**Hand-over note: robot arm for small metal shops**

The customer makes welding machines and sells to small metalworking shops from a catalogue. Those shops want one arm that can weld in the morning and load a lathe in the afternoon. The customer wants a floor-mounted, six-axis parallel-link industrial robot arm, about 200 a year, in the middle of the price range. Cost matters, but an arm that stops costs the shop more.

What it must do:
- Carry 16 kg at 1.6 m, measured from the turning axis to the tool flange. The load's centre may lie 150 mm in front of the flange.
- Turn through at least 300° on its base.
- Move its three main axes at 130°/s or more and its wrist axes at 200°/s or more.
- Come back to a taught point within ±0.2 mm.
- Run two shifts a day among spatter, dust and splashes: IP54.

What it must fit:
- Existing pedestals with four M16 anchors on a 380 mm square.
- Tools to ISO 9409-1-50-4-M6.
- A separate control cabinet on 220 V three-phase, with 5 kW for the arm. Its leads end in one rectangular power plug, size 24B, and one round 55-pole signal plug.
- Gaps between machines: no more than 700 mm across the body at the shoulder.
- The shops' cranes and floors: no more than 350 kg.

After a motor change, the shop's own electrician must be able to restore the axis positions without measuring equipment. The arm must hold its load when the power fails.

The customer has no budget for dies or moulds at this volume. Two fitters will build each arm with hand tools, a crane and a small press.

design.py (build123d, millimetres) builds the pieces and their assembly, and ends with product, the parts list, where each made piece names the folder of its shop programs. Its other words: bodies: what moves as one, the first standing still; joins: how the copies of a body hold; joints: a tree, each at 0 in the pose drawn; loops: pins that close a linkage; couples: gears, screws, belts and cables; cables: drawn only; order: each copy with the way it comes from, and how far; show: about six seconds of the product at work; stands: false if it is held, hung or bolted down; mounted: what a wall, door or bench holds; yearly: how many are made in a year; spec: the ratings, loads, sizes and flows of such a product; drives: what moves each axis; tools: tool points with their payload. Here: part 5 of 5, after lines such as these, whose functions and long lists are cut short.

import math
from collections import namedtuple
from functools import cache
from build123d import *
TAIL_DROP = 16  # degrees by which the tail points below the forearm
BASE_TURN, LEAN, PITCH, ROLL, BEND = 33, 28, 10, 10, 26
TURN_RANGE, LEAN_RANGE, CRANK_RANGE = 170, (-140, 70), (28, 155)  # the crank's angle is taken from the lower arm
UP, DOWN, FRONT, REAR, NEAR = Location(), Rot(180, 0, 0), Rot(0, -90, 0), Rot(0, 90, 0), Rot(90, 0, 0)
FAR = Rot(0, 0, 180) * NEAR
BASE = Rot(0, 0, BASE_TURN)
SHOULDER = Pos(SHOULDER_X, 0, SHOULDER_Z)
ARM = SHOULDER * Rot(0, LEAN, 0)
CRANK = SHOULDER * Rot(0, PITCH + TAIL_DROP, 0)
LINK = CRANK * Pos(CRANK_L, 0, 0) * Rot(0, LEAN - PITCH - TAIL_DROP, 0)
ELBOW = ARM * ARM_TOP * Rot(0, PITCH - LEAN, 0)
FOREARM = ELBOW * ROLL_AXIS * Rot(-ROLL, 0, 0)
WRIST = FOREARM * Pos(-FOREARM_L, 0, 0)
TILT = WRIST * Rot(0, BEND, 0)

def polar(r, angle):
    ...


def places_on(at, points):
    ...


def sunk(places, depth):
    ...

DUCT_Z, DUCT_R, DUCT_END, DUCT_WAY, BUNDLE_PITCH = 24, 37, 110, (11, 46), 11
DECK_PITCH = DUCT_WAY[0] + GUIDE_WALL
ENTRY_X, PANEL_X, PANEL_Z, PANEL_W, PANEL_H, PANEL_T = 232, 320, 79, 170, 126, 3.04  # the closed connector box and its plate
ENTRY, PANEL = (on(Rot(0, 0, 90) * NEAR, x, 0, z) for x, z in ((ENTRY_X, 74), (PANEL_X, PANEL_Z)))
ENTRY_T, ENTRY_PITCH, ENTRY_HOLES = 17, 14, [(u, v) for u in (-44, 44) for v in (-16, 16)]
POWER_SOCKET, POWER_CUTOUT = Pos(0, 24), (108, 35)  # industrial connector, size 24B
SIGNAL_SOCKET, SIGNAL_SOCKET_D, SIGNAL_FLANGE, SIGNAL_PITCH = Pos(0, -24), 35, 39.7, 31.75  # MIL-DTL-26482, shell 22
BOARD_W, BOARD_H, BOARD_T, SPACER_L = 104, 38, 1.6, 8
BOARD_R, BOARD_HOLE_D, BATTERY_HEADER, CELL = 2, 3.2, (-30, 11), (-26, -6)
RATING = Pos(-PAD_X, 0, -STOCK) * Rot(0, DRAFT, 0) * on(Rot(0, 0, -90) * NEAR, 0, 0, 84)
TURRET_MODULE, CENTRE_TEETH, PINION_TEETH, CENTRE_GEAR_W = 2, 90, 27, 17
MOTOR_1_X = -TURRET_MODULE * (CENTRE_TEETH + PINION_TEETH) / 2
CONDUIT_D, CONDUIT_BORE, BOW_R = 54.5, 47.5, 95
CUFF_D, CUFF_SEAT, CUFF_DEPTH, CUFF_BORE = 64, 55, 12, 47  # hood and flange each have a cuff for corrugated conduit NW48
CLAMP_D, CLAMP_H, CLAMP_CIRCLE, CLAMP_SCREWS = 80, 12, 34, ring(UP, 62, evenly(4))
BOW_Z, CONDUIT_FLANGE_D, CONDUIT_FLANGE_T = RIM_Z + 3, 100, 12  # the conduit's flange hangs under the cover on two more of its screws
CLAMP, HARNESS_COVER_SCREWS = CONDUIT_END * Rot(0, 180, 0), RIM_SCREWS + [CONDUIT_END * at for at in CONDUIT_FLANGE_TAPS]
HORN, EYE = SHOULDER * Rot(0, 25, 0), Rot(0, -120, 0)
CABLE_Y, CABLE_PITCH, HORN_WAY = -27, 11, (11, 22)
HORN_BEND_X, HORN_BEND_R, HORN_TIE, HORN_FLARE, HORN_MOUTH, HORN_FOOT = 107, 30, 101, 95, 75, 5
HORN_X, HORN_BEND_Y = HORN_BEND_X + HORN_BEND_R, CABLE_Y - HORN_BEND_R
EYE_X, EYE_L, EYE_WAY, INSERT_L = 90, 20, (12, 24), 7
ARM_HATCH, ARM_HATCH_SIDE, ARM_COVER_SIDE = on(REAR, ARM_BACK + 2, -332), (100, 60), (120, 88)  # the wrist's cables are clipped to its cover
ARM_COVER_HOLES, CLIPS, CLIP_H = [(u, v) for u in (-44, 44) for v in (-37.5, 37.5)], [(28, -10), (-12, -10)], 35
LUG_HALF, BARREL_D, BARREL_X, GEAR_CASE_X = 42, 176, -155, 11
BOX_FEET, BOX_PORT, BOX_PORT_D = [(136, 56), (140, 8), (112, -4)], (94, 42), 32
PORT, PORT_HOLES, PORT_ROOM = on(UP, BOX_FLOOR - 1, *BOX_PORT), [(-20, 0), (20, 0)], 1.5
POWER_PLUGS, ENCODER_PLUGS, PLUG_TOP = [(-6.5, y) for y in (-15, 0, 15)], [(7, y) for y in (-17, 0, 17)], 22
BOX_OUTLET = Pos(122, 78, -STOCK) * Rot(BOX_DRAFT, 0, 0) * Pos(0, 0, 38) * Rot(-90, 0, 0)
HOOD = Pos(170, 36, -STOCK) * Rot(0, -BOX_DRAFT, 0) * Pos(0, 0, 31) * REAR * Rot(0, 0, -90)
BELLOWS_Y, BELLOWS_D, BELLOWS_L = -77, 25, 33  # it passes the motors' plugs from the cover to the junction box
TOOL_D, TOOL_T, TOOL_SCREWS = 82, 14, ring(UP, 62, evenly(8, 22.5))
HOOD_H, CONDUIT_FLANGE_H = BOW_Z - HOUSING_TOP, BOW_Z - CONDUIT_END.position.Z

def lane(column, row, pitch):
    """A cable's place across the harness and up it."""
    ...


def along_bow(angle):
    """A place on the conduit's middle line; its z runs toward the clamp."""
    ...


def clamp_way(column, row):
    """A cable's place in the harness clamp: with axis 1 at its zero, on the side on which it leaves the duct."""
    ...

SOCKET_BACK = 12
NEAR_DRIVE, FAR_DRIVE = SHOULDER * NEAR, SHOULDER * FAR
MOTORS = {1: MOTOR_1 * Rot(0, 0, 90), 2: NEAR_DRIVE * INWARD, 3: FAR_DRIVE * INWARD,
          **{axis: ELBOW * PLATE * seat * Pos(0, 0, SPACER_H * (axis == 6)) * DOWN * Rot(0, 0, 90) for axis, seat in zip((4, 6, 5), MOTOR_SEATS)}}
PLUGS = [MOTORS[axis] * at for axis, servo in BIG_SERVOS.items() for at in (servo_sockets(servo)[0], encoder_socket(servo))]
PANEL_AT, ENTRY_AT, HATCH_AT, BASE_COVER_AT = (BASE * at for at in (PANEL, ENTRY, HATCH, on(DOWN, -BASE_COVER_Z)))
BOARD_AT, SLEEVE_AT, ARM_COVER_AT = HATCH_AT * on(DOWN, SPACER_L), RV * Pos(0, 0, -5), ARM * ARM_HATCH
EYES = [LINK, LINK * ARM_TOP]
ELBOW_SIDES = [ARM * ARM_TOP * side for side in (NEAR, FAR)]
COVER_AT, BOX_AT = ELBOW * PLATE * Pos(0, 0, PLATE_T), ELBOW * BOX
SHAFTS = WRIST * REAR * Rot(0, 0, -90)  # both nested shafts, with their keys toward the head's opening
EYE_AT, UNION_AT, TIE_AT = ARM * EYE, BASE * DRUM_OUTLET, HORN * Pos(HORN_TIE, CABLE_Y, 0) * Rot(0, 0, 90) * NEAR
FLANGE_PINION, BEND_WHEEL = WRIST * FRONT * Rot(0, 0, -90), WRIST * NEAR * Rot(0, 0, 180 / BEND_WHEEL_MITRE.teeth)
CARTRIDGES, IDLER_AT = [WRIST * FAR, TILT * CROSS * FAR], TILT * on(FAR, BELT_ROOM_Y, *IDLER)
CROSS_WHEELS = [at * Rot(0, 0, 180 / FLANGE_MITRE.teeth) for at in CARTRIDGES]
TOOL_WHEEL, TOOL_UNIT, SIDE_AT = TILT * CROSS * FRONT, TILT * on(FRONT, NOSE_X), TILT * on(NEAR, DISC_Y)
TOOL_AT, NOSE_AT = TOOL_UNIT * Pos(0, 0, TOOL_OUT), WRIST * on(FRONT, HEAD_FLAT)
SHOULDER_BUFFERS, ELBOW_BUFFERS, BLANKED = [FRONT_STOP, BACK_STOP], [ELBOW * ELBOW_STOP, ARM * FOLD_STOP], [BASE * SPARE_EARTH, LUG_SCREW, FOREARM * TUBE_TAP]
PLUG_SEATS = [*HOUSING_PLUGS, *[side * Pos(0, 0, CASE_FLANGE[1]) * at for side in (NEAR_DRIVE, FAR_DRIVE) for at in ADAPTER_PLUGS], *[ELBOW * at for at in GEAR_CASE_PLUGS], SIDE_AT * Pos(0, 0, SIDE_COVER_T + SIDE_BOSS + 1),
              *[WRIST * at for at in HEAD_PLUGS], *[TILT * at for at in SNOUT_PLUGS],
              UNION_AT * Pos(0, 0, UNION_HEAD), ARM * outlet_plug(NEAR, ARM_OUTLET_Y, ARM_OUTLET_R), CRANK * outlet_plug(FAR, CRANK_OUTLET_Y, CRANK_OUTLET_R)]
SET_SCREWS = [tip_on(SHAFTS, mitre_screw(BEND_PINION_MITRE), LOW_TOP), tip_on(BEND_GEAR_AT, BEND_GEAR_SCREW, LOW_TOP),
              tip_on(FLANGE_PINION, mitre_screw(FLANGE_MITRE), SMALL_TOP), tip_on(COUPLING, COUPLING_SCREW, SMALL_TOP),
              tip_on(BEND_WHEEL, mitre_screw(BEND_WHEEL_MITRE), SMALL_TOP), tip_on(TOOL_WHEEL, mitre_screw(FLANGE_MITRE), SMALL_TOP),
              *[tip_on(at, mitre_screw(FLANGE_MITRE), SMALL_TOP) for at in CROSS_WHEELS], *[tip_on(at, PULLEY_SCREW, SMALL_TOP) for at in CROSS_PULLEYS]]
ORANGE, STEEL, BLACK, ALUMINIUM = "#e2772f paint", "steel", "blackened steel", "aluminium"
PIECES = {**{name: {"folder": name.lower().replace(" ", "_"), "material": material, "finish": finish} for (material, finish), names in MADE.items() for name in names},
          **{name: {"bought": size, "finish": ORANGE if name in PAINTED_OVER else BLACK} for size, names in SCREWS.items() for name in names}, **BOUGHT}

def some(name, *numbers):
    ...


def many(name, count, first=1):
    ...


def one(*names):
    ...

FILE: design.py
def spot(at, *point):
    return [round(v, 3) for v in (at * Pos(*point)).position]


def way(at, *direction):
    return [round(v, 6) for v in (Location((0, 0, 0), at.orientation) * Pos(*direction or (0, 0, 1))).position]


def motor(name, k=1):
    return [f"{name} motor {piece}-{k}" for piece in ("stator", "brake", "encoder", "rotor")]


def bearing(name, *numbers):
    return some(f"{name} bearing outer", *numbers) + some(f"{name} bearing inner", *numbers)


def wave_unit(name):
    return one(*(f"{name} reducer {piece}" for piece in ("circular spline", "flexspline", "wave generator")))


def shoulder_unit(k):
    return [f"Shoulder reducer {piece}-{k}" for piece in ("case", "carrier", "input")]


SET, MITRE = "Set screw, thread lock", "Flange mitre gear"
BODIES = {
    "base": one("Base"),
    "turret": [*one("Turret reducer case", "Gear housing O-ring", "Gear housing", "Sleeve seal", "Turret motor O-ring", "Harness hood", "Harness conduit", "Conduit flange", "Harness clamp", "Turret", "Harness cover", "Turret bracket", "Cable horn", "Cable tie"),
               *many("Hood screw, thread lock", 4), *many("Harness clamp screw, thread lock", 4), *many("Horn screw, thread lock", 2), *many("Case bolt", 12), *many("Turret bolt", 12),
               *motor("Turret")[:3], *motor("Shoulder")[:3], *motor("Elbow")[:3], *many("Turret motor screw", 4), *many("Harness cover screw", 6), *many("Bracket screw", 4),
               *(copy for name in ("Shoulder reducer case", "Reducer O-ring", "Motor adapter", "Motor O-ring") for copy in many(name, 2)), *many("Adapter bolt", 24),
               *many("Shoulder motor screw", 8), *many("Motor plug", 3), *many("Encoder plug", 3), *many("Stop buffer", 2), "Blanking screw-2", *many("Grease plug", 6)],
    "centre gear": [*one("Turret reducer input", "Centre gear"), *many("Centre gear screw", 6)],
    "turret rotor": one("Turret motor rotor", "Turret pinion", "Turret pinion washer", "Turret pinion screw, thread lock"),
    "lower arm": [*one("Shoulder reducer carrier", "Lower arm", "Support bearing outer"), *many("Arm bolt", 9), *many("Elbow shaft", 2), *many("Elbow shaft screw, thread lock", 12), *many("Elbow bearing inner", 2), *many("Elbow shim", 2),
                  *many("Cable clip", 2), *many("Clip screw, thread lock", 2), "Arm cover-1", *many("Arm cover screw, thread lock", 4), "Elbow buffer-2",
                  "Cable eye-1", *many("Eye insert", 2), *many("Eye screw, thread lock", 2), "Grease plug-15"],
    "shoulder rotor": one("Shoulder motor rotor", "Shoulder reducer input"),
    "crank": ["Shoulder reducer carrier-2", *one("Crank", "Crank hub", "Support bearing inner", "Link pin", "Link cap", "Link screw, thread lock", "Crank bearing inner"), *many("Crank bolt", 9), "Grease plug-16"],
    "elbow rotor": ["Elbow motor rotor-1", "Shoulder reducer input-2"],
    "link": [*one("Link", "Crank bearing outer", "Link bearing outer"), *many("Pin seal", 2), *many("Cap seal", 2)],
    "elbow housing": [*one("Elbow housing", "Junction box", "Junction lid", "Wrist connector", "User connector", "Motor plate", "Motor spacer", "Motor cover", "Roll housing", "Roll reducer circular spline",
                           "Gear carrier", "Roll gear bearing outer", "Carrier circlip", "Elbow buffer"), "Link pin-2", "Link cap-2", "Link screw, thread lock-2", "Link bearing inner-1", *many("Elbow bearing outer", 2), *many("Elbow seal", 2),
                      *many("Junction box screw", 3), *many("Wrist connector screw, thread lock", 2), *many("Lid screw", 4), *many("User connector screw, thread lock", 2), *one("Lead bellows", "Motor plate dowel", "Diamond pin"),
                      *many("Motor plate screw", 4), *(copy for k in (1, 2, 3) for copy in motor("Wrist", k)[:3]), *many("Wrist motor screw", 8), *many("Spacer screw", 4), *many("Motor cover screw", 8),
                      *many("Roll housing screw", 8), *many("Roll reducer screw", 12), *some("Grease plug", 7, 8)],
    "roll gear": [*one("Roll reducer wave generator", "Roll gear", "Roll gear bearing inner", "Roll gear circlip"), "Bend shaft bearing outer-2", "Roll gear seal-1"],
    "roll rotor": one("Wrist motor rotor", "Roll pinion", "Wrist pinion washer", "Wrist pinion screw, thread lock"),
    "forearm": [*one("Roll reducer flexspline", "Forearm tube", "Wrist body", "Bend shaft bearing outer", "Neck seal", "Nose cap", "Nose bearing outer", "Bearing cartridge", "Prong bearing inner",
                     "Bend reducer circular spline", "Neck circlip", "Nose circlip", "Nose plug", "Cross seal"), *many("Forearm bolt", 12), *many("Neck screw, thread lock", 6), *many("Nose cap screw", 4), *many("Cross bearing outer", 2), *many("Cartridge screw", 4),
                *many("Bend reducer screw", 10), *some("Grease plug", 10, 11), "Diamond pin-2", "Blanking screw-3"],
    "bend shaft": [*one("Bend shaft", "Bend shaft sleeve", "Bend shaft tail", "Bend mitre pinion", "Bend gear", "Needle bearing", "Steady bearing"), *many("Bend shaft key", 2), *many("Bend shaft bearing inner", 2), *some(SET, 1, 2)],
    "bend rotor": ["Wrist motor rotor-2", "Bend pinion-1", "Wrist pinion washer-2", "Wrist pinion screw, thread lock-2"],
    "bend wheel": [*one("Bend reducer wave generator", "Bend mitre wheel"), *some(SET, 5)],
    "flange shaft": [*one("Flange shaft", "Coupling", MITRE, "Nose bearing inner", "Flange shaft circlip"), "Wrist motor rotor-3", *many("Shaft key", 2), *some(SET, 3, 4)],
    "first cross shaft": [*one("Cross shaft", "Flanged pulley"), *some(MITRE, 2), *many("Cross bearing inner", 2), *many("Shaft key", 2, 3), *some(SET, 7, 9)],
    "wrist": [*one("Tilting housing", "Prong bearing outer", "Belt cover", "Flange belt", "Bend reducer flexspline", "Side cover", "Flange reducer circular spline", "Flange collar", "Snout cartridge",
                   "Idler eccentric", "Idler bearing inner", "Idler screw, thread lock"), "Cross seal-2",
              *many("Cross bearing outer", 2, 3), *many("Snout cartridge screw", 4), *many("Belt cover screw", 8), *many("Side cover screw", 12), *many("Bend output screw", 15), *many("Collar screw", 8), *some("Grease plug", 9, 12, 13)],
    "second cross shaft": ["Cross shaft-2", "Plain pulley-1", *some(MITRE, 3), *many("Cross bearing inner", 2, 3), *many("Shaft key", 2, 5), *some(SET, 8, 10)],
    "idler": one("Idler bearing outer"),
    "flange wheel": ["Flange reducer wave generator-1", *some(MITRE, 4), *some(SET, 6)],
    "flange": [*one("Flange reducer flexspline", "Tool flange"), *many("Tool flange screw", 8)],
}
PRESSED = [("Cable sleeve-1", "Turret reducer carrier-1"), ("Sleeve seal-1", "Gear housing-1"), ("Support bearing outer-1", "Lower arm-1"),
           ("Link pin-1", "Crank-1"), ("Link pin-2", "Elbow housing-1"), ("Stop pin-1", "Base-1"), ("Stop sleeve-1", "Stop pin-1"), *((copy, "Cable sleeve-1") for copy in many("Edge bush", 2)),
           *((copy, "Link-1") for copy in BODIES["link"][1:]), *zip(one("Crank bearing inner", "Link bearing inner"), many("Link pin", 2)),
           *((copy, "Elbow housing-1") for copy in many("Elbow bearing outer", 2) + many("Elbow seal", 2) + one("Motor plate dowel", "Diamond pin")),
           ("Bend shaft bearing outer-1", "Wrist body-1"), ("Bend shaft bearing outer-2", "Roll gear-1"), ("Neck seal-1", "Wrist body-1"),
           ("Bend shaft bearing inner-1", "Bend shaft-1"), ("Needle bearing-1", "Bend shaft-1"), ("Nose bearing outer-1", "Nose cap-1"), ("Nose plug-1", "Nose cap-1"),
           *((copy, "Bend shaft sleeve-1") for copy in one("Bend shaft", "Bend shaft tail", "Steady bearing")), ("Roll gear bearing outer-1", "Gear carrier-1"), ("Roll gear bearing inner-1", "Roll gear-1"),
           ("Diamond pin-2", "Forearm tube-1"), *((copy, "Cable eye-1") for copy in many("Eye insert", 2)), *(("Outlet tube-1", copy) for copy in one("Outlet elbow", "Outlet union")),
           ("Roll gear seal-1", "Roll gear-1"), ("Idler bearing inner-1", "Idler eccentric-1"),
           *((copy, holder) for k, holder in enumerate(one("Bearing cartridge", "Snout cartridge"), 1) for copy in (*many("Cross bearing outer", 2, 2 * k - 1), f"Cross seal-{k}")),
           *zip(many("Cross bearing inner", 4), some("Cross shaft", 1, 1, 2, 2)),
           ("Prong bearing outer-1", "Tilting housing-1"), ("Prong bearing inner-1", "Bearing cartridge-1")]


def hinge(name, parent, body, at, span=None):
    return {"name": name, "type": "hinge", "on": parent, "moves": body, "at": spot(at, 0, 0, 0), "axis": way(at), **({"range": span} if span else {})}


CRANK_ANGLE = 90 + PITCH + TAIL_DROP - LEAN  # from the lower arm
# The controller also keeps the forearm between 60 degrees up and 85 down, a limit on shoulder and elbow together that a range can't state
JOINTS = [
    hinge("turn", "base", "turret", UP, [BASE_TURN - TURN_RANGE, BASE_TURN + TURN_RANGE]),
    hinge("shoulder", "turret", "lower arm", SHOULDER * FAR, [a - LEAN for a in LEAN_RANGE]),
    hinge("elbow", "lower arm", "elbow housing", ELBOW * FAR, [a - CRANK_ANGLE for a in CRANK_RANGE]),
    hinge("roll", "elbow housing", "forearm", FOREARM * FRONT, [-150 - ROLL, 150 - ROLL]),
    hinge("bend", "forearm", "wrist", WRIST * FAR, [-120 - BEND, 120 - BEND]),
    hinge("twist", "wrist", "flange", TOOL_AT, [-360, 360]),
    hinge("crank swing", "turret", "crank", SHOULDER * FAR),
    hinge("link swing", "crank", "link", LINK * FAR),
    *(hinge(f"{body} spin", parent, body, at) for body, parent, at in (
        ("centre gear", "turret", UP), ("turret rotor", "turret", Pos(MOTOR_1_X, 0)), ("shoulder rotor", "turret", SHOULDER * FAR), ("elbow rotor", "turret", SHOULDER * FAR),
        ("roll gear", "elbow housing", FOREARM * FRONT), ("roll rotor", "elbow housing", MOTORS[4]), ("bend rotor", "elbow housing", MOTORS[5] * DOWN),
        ("bend wheel", "forearm", BEND_WHEEL), ("bend shaft", "forearm", SHAFTS), ("flange shaft", "forearm", SHAFTS), ("first cross shaft", "forearm", CROSS_WHEELS[0]),
        ("second cross shaft", "wrist", CROSS_WHEELS[1]), ("idler", "wrist", IDLER_AT), ("flange wheel", "wrist", TOOL_WHEEL))),
]


def couple(body, drive, ratio, follower, driver, **more):
    return {"follows": f"{body} spin", "drive": drive, **({"ratio": ratio} if ratio else {}), "between": [follower, driver], **more}

# The wrist is a differential: axis 4 also turns the bend motor and the flange motor, and axis 5 the first cross shaft, by its own angle, and the controller adds these shares.
COUPLES = [
    couple("centre gear", "turn", -36.75, "Turret reducer input-1", "Turret reducer carrier-1", unit=True),
    couple("turret rotor", "centre gear spin", -CENTRE_TEETH / PINION_TEETH, "Turret pinion-1", "Centre gear-1"),
    couple("shoulder rotor", "shoulder", 121, "Shoulder reducer input-1", "Shoulder reducer carrier-1", unit=True),
    couple("elbow rotor", "crank swing", 121, "Shoulder reducer input-2", "Shoulder reducer carrier-2", unit=True),
    couple("roll gear", "roll", -80, "Roll reducer wave generator-1", "Roll reducer flexspline-1", unit=True),
    couple("roll rotor", "roll gear spin", -1, "Roll pinion-1", "Roll gear-1"),
    couple("bend wheel", "bend", 80, "Bend reducer wave generator-1", "Bend reducer flexspline-1", unit=True),
    couple("bend shaft", "bend wheel spin", -1, "Bend mitre pinion-1", "Bend mitre wheel-1"),
    couple("bend rotor", "bend shaft spin", -1, "Bend pinion-1", "Bend gear-1"),
    couple("flange wheel", "twist", -80, "Flange reducer wave generator-1", "Flange reducer flexspline-1", unit=True),
    couple("second cross shaft", "flange wheel spin", -1, f"{MITRE}-3", f"{MITRE}-4"),
    couple("first cross shaft", "second cross shaft spin", None, "Flanged pulley-1", "Plain pulley-1", belt="Flange belt-1"),
    couple("idler", "second cross shaft spin", None, "Idler bearing outer-1", "Plain pulley-1", belt="Flange belt-1", crossed=True),
    couple("flange shaft", "first cross shaft spin", 1, f"{MITRE}-1", f"{MITRE}-2"),
]
# The roll reducer's bearing allows 580 N m. With the 16 kg 150 in front of the flange it gets 565 at the controller's limit of 1.5 g, and 520 if power fails and all brakes fall in at speed.
# The brakes are sized for that, and hold twice the load: 970 N m against 480 on the lower arm, and 730 against 280 on the crank, which takes the forearm's moment.
DRIVES = [{"joint": joint, "by": [unit[0], unit[3]], "rated": rated, "peak": peak, "speed": speed, "brake": True, **({"with": other} if other else {})}
          for joint, unit, rated, peak, speed, other in (
              ("turn", motor("Turret"), 620, 1850, 147, None), ("shoulder", motor("Shoulder"), 620, 1850, 148, None), ("elbow", motor("Elbow"), 460, 1380, 148, "shoulder"),
              ("roll", motor("Wrist", 1), 70, 210, 222, None), ("bend", motor("Wrist", 2), 63, 135, 222, "roll"), ("twist", motor("Wrist", 3), 34, 74, 222, "roll"))]


# ---------------------------------------------------------------- order of assembly
def put(copies, at=None, travel=40):
    """Copies come in along the z of at."""
    return {"put": [copies] if isinstance(copies, str) else copies, **({"from": way(at), "travel": travel} if at is not None else {})}


def steered(copies, at, *moves):
    """The moves lead from the copies' place outward, in the frame of at."""
    return {**put(copies), "path": [way(at, *move) for move in moves]}


def aside(name, *steps):
    return {"group": name, "steps": flat(steps)}


def group(name, at, travel, *steps):
    return [aside(name, *steps), put(f"@{name}", at, travel)]


def flat(steps):
    return [step for item in steps for step in (item if isinstance(item, list) else [item])]


def each(name, places, travel, first=1):
    return [put(f"{name}-{first + k}", at, travel) for k, at in enumerate(places)]


def set_screws(*numbers):
    return [put(f"{SET}-{k}", SET_SCREWS[k - 1], 12) for k in numbers]


def link_joint(k):
    eye = EYES[k - 1]
    return [put(f"Link pin-{k}", eye * NEAR, 75), put(f"Link cap-{k}", eye * FAR), put(f"Link screw, thread lock-{k}", eye * FAR, 55)]


def shoulder_drive(k, name, bolt):
    side = (NEAR_DRIVE, FAR_DRIVE)[k - 1]
    return [put(shoulder_unit(k), side, 80), put(many(bolt, 9), side, 150), put(f"Reducer O-ring-{k}", side), put(f"Motor adapter-{k}", side), put(many("Adapter bolt", 12, 12 * k - 11), side, 75),
            *each("Grease plug", PLUG_SEATS[2 * k:2 * k + 2], 12, 2 * k + 1), put(f"Motor O-ring-{k}", side, 10), put(motor(name), side, 55), put(many("Shoulder motor screw", 4, 4 * k - 3), side, 110)]


def elbow_shaft(k):
    side = ELBOW_SIDES[k - 1]
    return group(f"elbow shaft {k}", side, 70, put(f"Elbow shaft-{k}"), put(f"Elbow shim-{k}", side * DOWN, 25))


def cartridge(k, holder, wheel, screw):
    """The belt side's bearing is pressed onto the bare shaft. A sleeve on both its rings then presses the two home, while the gear side's inner ring stands on an anvil."""
    out = CARTRIDGES[k - 1]
    return [*group(f"cartridge {k}", out, 70, put(one(holder)), put(f"Cross seal-{k}", out, 15), put(bearing("Cross", 2 * k - 1), out * DOWN, 10),
                   group(f"cross shaft {k}", out, 60, put(f"Cross shaft-{k}"), put(bearing("Cross", 2 * k), out, 25)),
                   put(many("Shaft key", 2, 2 * k + 1), CROSS_WHEELS[k - 1] * REAR, 30), put(f"{MITRE}-{k + 1}", out * DOWN, 25), put(one(wheel), out, 20), set_screws(6 + k, 8 + k)), put(many(screw, 4), out)]


TURRET_UNIT = group(
    "turret unit", UP, 130,
    put(one("Turret reducer carrier", "Turret reducer case", "Turret reducer input")), put("Cable sleeve-1", DOWN, 160), put("Centre gear-1", UP, 70), put(many("Centre gear screw", 6), UP),
    put("Gear housing O-ring-1", UP, 100),
    group("gear housing", UP, 100, put("Gear housing-1"), put("Sleeve seal-1", UP, 12), put(many("Grease plug", 2), UP, 12)), put(many("Case bolt", 12), DOWN, 50),
    put("Edge bush-1", DOWN, 15), put("Sleeve liner-1", UP, 150), put("Edge bush-2", UP, 15), put("Harness hood-1", UP, 15), put(many("Hood screw, thread lock", 4), UP, 20),
    put("Turret motor O-ring-1", UP, 10),
    group("turret motor", UP, 70, put(motor("Turret")), put("Turret pinion-1", DOWN, 50), put("Turret pinion washer-1", DOWN, 15), put("Turret pinion screw, thread lock-1", DOWN, 30)),
    put(many("Turret motor screw", 4), UP, 130), put("Motor plug-1", PLUGS[0], 12), put("Encoder plug-1", PLUGS[1], 12), put("Turret-1", UP, 260), put(many("Turret bolt", 12), DOWN, 60), each("Stop buffer", SHOULDER_BUFFERS, 25),
    aside("conduit", put("Conduit flange-1"), put("Harness clamp-1", CLAMP, 15), put(many("Harness clamp screw, thread lock", 4), CLAMP), put("Harness conduit-1", UP, 15)),
    steered("@conduit", UP, (0, 0, CUFF_DEPTH + 0.5), (10, 0, 0), (0, 0, 550)),
    put("Cable horn-1", FAR, 15), put(many("Horn screw, thread lock", 2), FAR, 20), {**put("Cable tie-1"), "in_place": "tied"})
UNDER_DECK = [put("Harness duct-1", DOWN, 70), put(many("Duct screw, thread lock", 2), DOWN), put("Outlet elbow-1", DOWN, 15),
              *group("outlet", UNION_AT, 155, put("Outlet union-1"), put("Outlet tube-1", UNION_AT * DOWN, 20)), put("Grease plug-14", UNION_AT, 12)]
LINK_GROUP = group(
    "link", CRANK * REAR, 90, put("Link-1"), put(bearing("Crank", 1), NEAR), put(bearing("Link", 1), NEAR), put(many("Pin seal", 2), NEAR, 10), put(many("Cap seal", 2), FAR, 10))
ARM_GROUP = group(
    "lower arm", ARM, 350, put("Lower arm-1"), put("Grease plug-15", PLUG_SEATS[14], 12), put(bearing("Support", 1), FAR),
    aside("cable eye", put("Cable eye-1"), put(many("Eye insert", 2), NEAR, 10)), steered("@cable eye", EYE_AT, (0, 8, 0), (-230, 0, 0)), put(many("Eye screw, thread lock", 2), NEAR),
    group("arm cover", ARM_COVER_AT, 55, put("Arm cover-1"), put(many("Cable clip", 2), ARM_COVER_AT * DOWN, 10), put(many("Clip screw, thread lock", 2), ARM_COVER_AT, 20)),
    put(many("Arm cover screw, thread lock", 4), ARM_COVER_AT, 20), put("Elbow buffer-2", ELBOW_BUFFERS[1], 25),
    group("crank", CRANK * REAR, 220, put("Crank-1"), put("Grease plug-16", PLUG_SEATS[15], 12), LINK_GROUP, link_joint(1)), put("Crank hub-1", FAR, 55))
WRIST_FRONT, WRIST_NEAR, WRIST_FAR, TUBE_FRONT, TUBE_REAR = WRIST * FRONT, WRIST * NEAR, WRIST * FAR, FOREARM * FRONT, FOREARM * REAR
WRIST_GROUP = group(
    "wrist", TUBE_FRONT, 860, put("Wrist body-1"), each("Grease plug", PLUG_SEATS[9:11], 12, 10), put("Neck seal-1", WRIST_FRONT, 120), put(bearing("Bend shaft", 1), WRIST_FRONT, 110), put("Neck circlip-1", WRIST_FRONT, 100),
    group("bend shaft", TUBE_REAR, 170, put("Bend shaft sleeve-1"), put("Steady bearing-1", TUBE_REAR, 50), put("Bend shaft-1", TUBE_FRONT, 35), put("Bend shaft tail-1", TUBE_REAR, 35),
          put("Needle bearing-1", TUBE_FRONT, 15)),
    steered("Bend shaft key-1", WRIST, (0, -3, 0), (-12, 0, 0), (0, -50, 0)), steered("Bend mitre pinion-1", WRIST, (-30, 0, 0), (0, -75, 0)), set_screws(1),
    group("flange shaft", WRIST_FRONT, 900, put("Flange shaft-1"), put("Shaft key-1", WRIST_NEAR, 10), put(f"{MITRE}-1", WRIST_FRONT, 35),
          group("nose cap", WRIST_FRONT, 25, put("Nose cap-1"), put(bearing("Nose", 1), WRIST_FRONT, 25), put("Nose circlip-1", WRIST_FRONT, 20)),
          put("Flange shaft circlip-1", WRIST_FRONT, 20), set_screws(3), put("Nose plug-1", WRIST_FRONT, 10)), put(many("Nose cap screw", 4), WRIST_FRONT, 20),
    group("tilting housing", TILT * FRONT, 150, put("Tilting housing-1"), each("Grease plug", PLUG_SEATS[11:13], 12, 12), put(bearing("Prong", 1), WRIST_NEAR, 125)),
    cartridge(1, "Bearing cartridge", "Flanged pulley", "Cartridge screw"), cartridge(2, "Snout cartridge", "Plain pulley", "Snout cartridge screw"), put("Flange belt-1", WRIST_FAR, 20),
    group("idler", WRIST_FAR, 20, put("Idler eccentric-1"), put(bearing("Idler", 1), WRIST_FAR, 15)), put("Idler screw, thread lock-1", WRIST_FAR, 30),
    put("Belt cover-1", WRIST_FAR, 10), put(many("Belt cover screw", 8), WRIST_FAR, 15),
    group("bend reducer", WRIST_NEAR, 60, put(wave_unit("Bend")), put("Bend mitre wheel-1", WRIST_FAR, 25), set_screws(5)), put(many("Bend reducer screw", 10), WRIST_NEAR),
    put("Side cover-1", WRIST_NEAR, 15), put(many("Bend output screw", 15), WRIST_NEAR, 25), put(many("Side cover screw", 12), WRIST_NEAR, 20), put("Grease plug-9", WRIST_NEAR, 12),
    group("flange reducer", TOOL_AT, 35, put(wave_unit("Flange")), put(f"{MITRE}-4", TOOL_AT * DOWN, 25), set_screws(6)),
    put("Flange collar-1", TOOL_AT), put(many("Collar screw", 8), TOOL_AT), put("Tool flange-1", TOOL_AT, 10), put(many("Tool flange screw", 8), TOOL_AT, 30))
ROLL_GROUP = group(
    "roll unit", TUBE_FRONT, 170, put("Roll housing-1"), put(wave_unit("Roll"), TUBE_FRONT, 130),
    group("gear carrier", TUBE_REAR, 30, put("Gear carrier-1"), put(bearing("Roll gear", 1), TUBE_REAR, 25), put("Carrier circlip-1", TUBE_REAR, 12),
          group("roll gear", TUBE_REAR, 80, put("Roll gear-1"), put("Roll gear seal-1", TUBE_REAR, 30), put(bearing("Bend shaft", 2), TUBE_REAR, 15)), put("Roll gear circlip-1", TUBE_FRONT, 80)),
    put(many("Roll reducer screw", 12), TUBE_REAR, 130))
MOTOR_GROUP = group(
    "motor plate", TUBE_REAR, 50, put("Motor plate-1"), put(motor("Wrist", 1), TUBE_REAR), put(motor("Wrist", 2), TUBE_REAR), put(many("Wrist motor screw", 8), TUBE_REAR, 140),
    put(one("Roll pinion", "Bend pinion"), TUBE_FRONT), put(many("Wrist pinion washer", 2), TUBE_FRONT, 15), put(many("Wrist pinion screw, thread lock", 2), TUBE_FRONT, 25))
FOREARM_GROUP = group(
    "forearm", ARM, 200, put("Elbow housing-1"), put(bearing("Elbow", 1), NEAR), put(bearing("Elbow", 2), FAR), each("Elbow seal", ELBOW_SIDES, 15),
    put("Elbow buffer-1", ELBOW_BUFFERS[0], 25), each("Grease plug", PLUG_SEATS[6:8], 12, 7),
    ROLL_GROUP, put(many("Roll housing screw", 8), TUBE_FRONT, 65), put("Forearm tube-1", TUBE_FRONT, 20), put(many("Forearm bolt", 12), TUBE_FRONT, 70),
    put("Diamond pin-2", TUBE_FRONT, 12), WRIST_GROUP, [steered(many("Neck screw, thread lock", 3, first), FOREARM, (-25.5, 0, 0), (0, 0, out)) for first, out in ((1, 60), (4, -60))],
    steered("Bend shaft key-2", WRIST, (0, -5, 0), (40, 0, 0)), put("Bend gear-1", TUBE_REAR), put("Shaft key-2", WRIST_NEAR, 10), put("Coupling-1", TUBE_REAR, 25), set_screws(2, 4),
    put(one("Motor plate dowel", "Diamond pin"), TUBE_REAR, 12), MOTOR_GROUP, put(many("Motor plate screw", 4), TUBE_REAR, 30),
    put("Motor spacer-1", TUBE_REAR), put(motor("Wrist", 3), TUBE_REAR), put(many("Spacer screw", 4), TUBE_REAR, 180),
    put("Motor cover-1", TUBE_REAR, 180), put(many("Motor cover screw", 8), TUBE_REAR, 180),
    aside("junction box", put("Junction box-1"), put("Lead bellows-1", ELBOW, 12), put("User connector-1", BOX_AT * HOOD, 10), put(many("User connector screw, thread lock", 2), BOX_AT * HOOD, 12)),
    steered("@junction box", ELBOW, (0, -1, -9), (0, -110, 0)),
    put(many("Junction box screw", 3), NEAR, 70), put("Wrist connector-1", NEAR, 65), put(many("Wrist connector screw, thread lock", 2), NEAR, 65), put("Junction lid-1", NEAR, 10), put(many("Lid screw", 4), NEAR, 15))
PANEL_GROUP = group(
    "connector plate", PANEL_AT, 40, put("Connector plate-1"), put(one("Power socket", "Signal socket"), PANEL_AT, 20), put(many("Power socket screw", 4) + many("Signal socket screw", 4), PANEL_AT, 35))
BATTERY_GROUP = group("battery lid", UP, 40, put("Battery lid-1"), put(many("Board spacer", 4), BOARD_AT, 10), put("Battery board-1", BOARD_AT, 15), put(many("Board screw", 4), BOARD_AT, 10))
# The harness goes in with its clamp and clips; at the end the rooms are filled with grease through their plugs, and the robot gets its top coat. The steps leave this out
ORDER = flat([
    put("Base-1"), put("Stop pin-1", UP, 70), put("Stop sleeve-1", UP), TURRET_UNIT, put(many("Carrier bolt", 12), DOWN, 100), UNDER_DECK, ARM_GROUP, shoulder_drive(1, "Shoulder", "Arm bolt"), shoulder_drive(2, "Elbow", "Crank bolt"),
    FOREARM_GROUP, elbow_shaft(1), elbow_shaft(2), put(many("Elbow shaft screw, thread lock", 6), NEAR, 25), put(many("Elbow shaft screw, thread lock", 6, 7), FAR, 25), link_joint(2),
    each("Motor plug", PLUGS[2::2], 12, 2), each("Encoder plug", PLUGS[3::2], 12, 2), put("Cable entry-1", ENTRY_AT, 100), put(many("Cable entry screw", 4), ENTRY_AT, 110),
    put("Base cover-1", DOWN, 15), put(many("Base cover screw", 4), DOWN, 20), BATTERY_GROUP, put(many("Battery lid screw", 4), UP, 15), each("Blanking screw", BLANKED, 15),
    put("Harness cover-1", UP, 10), put(many("Harness cover screw", 6), UP, 15), put("Turret bracket-1", NEAR, 10), put(many("Bracket screw", 4), NEAR, 15),
    PANEL_GROUP, put(many("Connector plate screw", 6), PANEL_AT, 15), put("Rating plate-1", BASE * RATING, 10), put(many("Rating plate screw", 2), BASE * RATING, 10),
    put("Earth washer-1", UP, 10), put("Earth screw-1", UP, 20)])

# ---------------------------------------------------------------- harness
# Rails, all from the cabinet: 200 V three-phase from one amplifier to each motor (axes 1 and 2: 11 A rated, 33 A peak; axis 3: 8 and 24 A; each wrist motor 2.8 and 8.4 A);
# 24 V, 3.5 A for the six brakes, each on its amplifier's brake output; 5 V, 1 A for the encoders. The battery board gives them 3.6 V, 0.3 mA while the cabinet is off.
# Stop button and gate give a stop of category 1: the amplifiers ramp down within the 1.5 g, and after 0.5 s the cabinet's two-channel stop relay opens their contactors and the brake rail.
# Power socket: one cable of 4 x 2.5 + 2 x 0.5 mm2 to motor and brake of each of axes 1 to 3, and one of 12 x 0.75 + 6 x 0.25 mm2 to the wrist connector, all with thin ETFE insulation.
# All eight cables of the harness are robot cables in polyurethane jackets, made to twist 360 degrees a metre either way, in bends of 7.5 diameters.
# They are not taped together. The harness clamp and the cable entry are closed on them untwisted, with axis 1 pinned at its zero, the middle of its range.
# Their 36 cores take the twelve 40 A contacts (phases and earth of axes 1 to 3), twelve of the 16 A contacts (those of the wrist) and the twelve 10 A contacts (brakes).
# Each motor's frame has its own earth core. The robot works in a fenced cell whose gate is in the stop circuit.
# Signal socket: one screened cable to each of encoders 1 to 3 (serial input of its amplifier, with the winding's thermal protector), and one for the wrist's encoders and the user's signals.
# They take 54 of its 55 contacts: 6 x 4 for the encoders, 6 x 2 for the protectors, 12 for the user, 4 screens, and 2 at which the battery's lead joins the encoders' backup cores.
# Each encoder has a plug of 10 poles, on its motor or on the wrist connector: 2 for 5 V, 2 for data, 2 for the backup, 2 for the protector, the screen and a spare. The user's 12 pass the wrist connector beside them.
# The cables are threaded with their contacts crimped on, and these are then pushed into the plugs.
# Each wrist motor's two flying leads go through the bellows and plug into the wrist connector, under the junction box's lid; they are long enough to be threaded with the motor cover drawn back.
X, Y, Z = Vector(1, 0, 0), Vector(0, 1, 0), Vector(0, 0, 1)
HARNESS = "black rubber"
PLUG_MOUTH = 30
TWIST_L = BOW_Z - DUCT_Z - DUCT_R + math.pi * BOW_R + CONDUIT_FLANGE_H  # from the duct's mouth to the clamp
# From the clamp into a cheek: the outer and the inner power cable, then the signal cables
OVER_SILL = [([((172, 19, 241), (-1, 0.3, -1)), ((90, 71, 257), (-0.6, 1, 0.8))], [((147, 11, 228), (-1, 0.2, -0.4)), ((79, 66, 255), (-0.7, 1, 0.8))]),
             ([((174, 29, 235), (-0.9, 0.5, -0.3)), ((119, 69, 263), (-1, 1, 0.6))], [((191, 27, 233), (-0.7, 1, -0.4)), ((120, 67, 279), (-1, 0.8, 1))])]


def via(body, frame, *points):
    return [[body, spot(frame, *point), way(frame, *Vector(heading).normalized())] for point, heading in points]


def cable(d, *runs, finish=HARNESS):
    return {"d": d, "finish": finish, "through": [point for run in runs for point in run]}


def toward_cheek(side, *points):
    """Points for the far cheek (side 1), or their mirror images for the near one (side -1)."""
    return via("turret", UP, *(((x, side * y, z), (a, side * b, c)) for (x, y, z), (a, b, c) in points))


def from_base(column, row):
    """From its socket through the cable entry and along its deck of the duct; the bow before the duct gives what the twist draws in.
    From the duct's mouth to the clamp it lies loose in the lined sleeve, the hood and the conduit, and takes the twist of axis 1. It then turns forward, over the sill of a cheek's window."""
    def beside(x, z, pitch):
        side, up = lane(column, row, pitch)
        return (x, side, z + up), -X

    socket, side, r = (PANEL * (POWER_SOCKET, SIGNAL_SOCKET)[row]).position, lane(column, row, BUNDLE_PITCH)[0], DUCT_R - lane(column, row, DECK_PITCH)[1]
    box = [beside(socket.X + PANEL_T - SOCKET_BACK, socket.Z, (12, 7)[row]), *(beside(x, ENTRY.position.Z, ENTRY_PITCH) for x in (ENTRY_X + ENTRY_T, ENTRY_X - 6))]
    bend = [((DUCT_R - v * r, side, DUCT_Z + DUCT_R - u * r), (-u, 0, v)) for u, v in (polar(1, a) for a in (0, 30, 60, 90))]
    conduit = [*(along_bow(angle) * Rot(0, 0, BASE_TURN * BOW_R * math.radians(180 - angle) / TWIST_L) for angle in range(0, 181, 30)), CLAMP * Pos(0, 0, CLAMP_H)]
    return (via("base", BASE, *box, ((DUCT_END, side, DUCT_Z + DUCT_R - r), -X), *bend) + [point for at in conduit for point in via("turret", at, (clamp_way(column, row), Z))]
            + toward_cheek(math.copysign(1, side), *OVER_SILL[row][column in (1, 2)]))


def into(plug):
    return via("turret", PLUGS[plug], ((0, 0, PLUG_MOUTH), -Z), ((0, 0, PLUG_MOUTH - 16), -Z))


def to_shoulder_motor(side, power):
    points = ([((-19, 141, 330), (-1, 0.1, 0.7)), ((-138, 148, 440), (-0.7, 0.2, 1)), ((-158, 190, 472), (-0.1, 1, 0.2))] if power else
              [((10, 142, 345), (-1, 0.3, 0.8)), ((-84, 152, 436), (-0.5, 0.2, 1)), ((-108, 186, 474), (-0.5, 1, 0.3)), ((-148, 262, 488), (-0.4, 1, 0.6))])
    return toward_cheek(side, *points)


def to_wrist_connector(side, *climb):
    """Up the near cheek, through the horn and across the shoulder's axis at a radius of 55 or more, and up the arm.
    The bow above the eye gives and takes the 70 that slide through it. Above the clips a loose turn holds 130 of slack; the elbow takes 60 of it."""
    y, z, clips = 7 * side, side * CABLE_PITCH / 2, [at.position + Y * 4.75 * side for at in sunk(places_on(ARM_HATCH, CLIPS), CLIP_H)]
    bend = [((HORN_BEND_X + u * HORN_BEND_R, HORN_BEND_Y + v * HORN_BEND_R, z), (-v, u, 0)) for u, v in (polar(1, a) for a in (0, 30, 60, 90))]
    turn = [(Vector(-50, 0, z - 6 * side) + Vector(polar(38, a)), (*polar(1, a + 90), slope)) for a, z, slope in ((30, 394, 0.5), (110, 413, 0.3), (185, 425, 0.2), (260, 437, 0.3), (325, 453, 0.7))]
    return (via("turret", UP, *climb) + via("turret", HORN, *bend, ((HORN_FLARE, CABLE_Y, z), -X))
            + via("lower arm", EYE_AT, ((EYE_X, CABLE_Y, -z), X))
            + via("lower arm", ARM, ((y / 2 - 86, y - 14, 188), Z), *((clip + Z * k, Z) for clip in clips for k in (-7, 7)), *turn, ((-38, y + 16, 507), (-0.9, -0.2, 1)), ((-55, y, 552), Z))
            + via("elbow housing", ELBOW, ((-58, y, 4), (0.1, 0, 1)), ((0, y, 57), X), ((46, y + 4, 48 + 3 * side), (1, 0, -0.2)), ((BOX_PORT[0], -LUG_HALF + 2, BOX_PORT[1] + 5 * side), -Y)))


def to_wrist_motor(plug, crest, angle, *points):
    """From its plug on the wrist connector through the bellows into the motor cover."""
    shift, x = Pos(*polar(6, angle)), BOX_OUTLET.position.X
    return (via("elbow housing", BOX_AT * PORT * Pos(*plug), ((0, 0, PLUG_TOP), Z), crest)
            + via("elbow housing", ELBOW * shift, ((x, BELLOWS_Y, 80), Z), ((x, BELLOWS_Y, 114), Z)) + via("elbow housing", ELBOW, *points))


CABLES = [
    cable(10, from_base(2, 0), via("turret", UP, ((9, 110, 325), (-1, -0.1, 0.6))), into(0)),
    cable(6.5, from_base(2, 1), via("turret", UP, ((53, 96, 352), (-1, 0.2, 0.4)), ((8, 28, 383), (-0.1, -0.9, 0))), into(1)),
    cable(10, from_base(0, 0), to_shoulder_motor(-1, True), into(2), finish=ORANGE),
    cable(6.5, from_base(0, 1), to_shoulder_motor(-1, False), into(3), finish=ORANGE),
    cable(10, from_base(3, 0), to_shoulder_motor(1, True), into(4), finish=ORANGE),
    cable(6.5, from_base(3, 1), to_shoulder_motor(1, False), into(5), finish=ORANGE),
    cable(10, from_base(1, 0), to_wrist_connector(1, ((46, -100, 380), (-0.2, 0, 1)), ((-8, -90, 513), (-1, 0, 1)), ((-30, -93, 563), (-0.3, 0.4, 1)))),
    cable(8, from_base(1, 1), to_wrist_connector(-1, ((10, -84, 385), (-1, 0, 1)), ((-40, -84, 476), (-0.1, 0, 1)), ((-41, -91, 561), (0, 0.6, 1)))),
    cable(5, to_wrist_motor(POWER_PLUGS[2], ((16, -1, 39), (0.9, 0.2, 0.1)), 230, ((72, -59, 128), (-1, 0.2, 0)), ((55, -58, 130), -X), ((37, -76, 131), -Y), ((54, -93, 132), X), ((77, -86, 135), X))),
    cable(4, to_wrist_motor(ENCODER_PLUGS[2], ((10, 3, 35), (0.8, 0.3, 0.2)), 295, ((154, -99, 135), (1, -0.3, 0)), ((170, -103, 136), X), ((183, -90, 136), Y), ((170, -77, 136), -X), ((143, -81, 137), -X))),
    cable(5, to_wrist_motor(POWER_PLUGS[1], ((15, 6, 40), (1, 0.5, 0.1)), 150, ((110, -54, 136), (-0.5, 1, 0.1)), ((90, 20, 134), Y), ((86, 60, 135), Y))),
    cable(4, to_wrist_motor(ENCODER_PLUGS[0], ((15, 8, 42), (1, 0.6, 0.1)), 30, ((136, -56, 133), (0.4, 1, 0)), ((142, 20, 134), Y), ((137, 63, 137), Y))),
    cable(5, to_wrist_motor(POWER_PLUGS[0], ((15, 7, 40), (1, 0.5, 0.1)), 90, ((123, -49, 136), Y), ((125, -12, 135), Y))),
    cable(4, to_wrist_motor(ENCODER_PLUGS[1], ((15, 8, 40), (1, 0.6, 0.1)), 345, ((152, -64, 134), (1, 0.7, 0)), ((176, -9, 138), Y))),
    cable(4, via("elbow housing", BOX_AT * PORT, ((14, -8, 9), X)), via("elbow housing", BOX_AT * HOOD, ((0, 0, -20), Z), ((0, 0, 0), Z))),
    cable(3, via("base", BOARD_AT, ((*BATTERY_HEADER, BOARD_T + 7), Z)), via("base", PANEL_AT * SIGNAL_SOCKET, ((-34, 30, -30), -Y), ((-8, 10, PANEL_T - SOCKET_BACK), Z))),
]

SHOW = [{"move": {"turn": -45, "shoulder": -62, "elbow": -8, "roll": -ROLL, "bend": -54}, "seconds": 1.4},
        {"move": {"shoulder": -30, "elbow": 15, "bend": -70, "twist": 90}, "seconds": 0.9},
        {"move": {"turn": 130, "shoulder": -48, "elbow": 34, "roll": 80, "bend": 40, "twist": -270}, "seconds": 2},
        {"move": {"turn": 0, "shoulder": 0, "elbow": 0, "roll": 0, "bend": 0, "twist": 0}, "seconds": 1.7}]

product = {
    "name": "Six-axis parallel-link industrial robot arm",
    "yearly": 200,
    "pieces": PIECES,
    "bodies": BODIES,
    # The conduit's ends are primed and bedded in polyurethane adhesive sealant, which keys into the corrugations.
    "joins": [*([a, b, "press"] for a, b in PRESSED), ["Cable tie-1", "Cable horn-1", "tie"], *(["Harness conduit-1", copy, "glue"] for copy in one("Harness hood", "Conduit flange"))],
    "joints": JOINTS,
    "loops": [{"between": ["link", "elbow housing"], "at": spot(EYES[1], 0, 0, 0), "axis": way(FAR)}],
    "couples": COUPLES,
    "drives": DRIVES,
    "tools": [{"on": "Tool flange-1", "at": spot(TOOL_AT, 0, 0, TOOL_T), "payload_kg": 16}],
    "cables": CABLES,
    "order": ORDER,
    "show": SHOW,
    "stands": False,
    "mounted": ["Base-1"],
    "spec": {"grams": 250000, "volts": 220, "watts": 5000, "ip": 54, "mates": [["Tool flange-1", "PCD 50"], ["Base-1", "holes 380"]],
             "flows": [{"of": "grease", "bar": 0.3, "in": spot(PLUG_SEATS[fill], 0, 0, -10), "out": spot(PLUG_SEATS[drain], 0, 0, -10)} for fill, drain in ((0, 13), (2, 14), (4, 15))]},
}
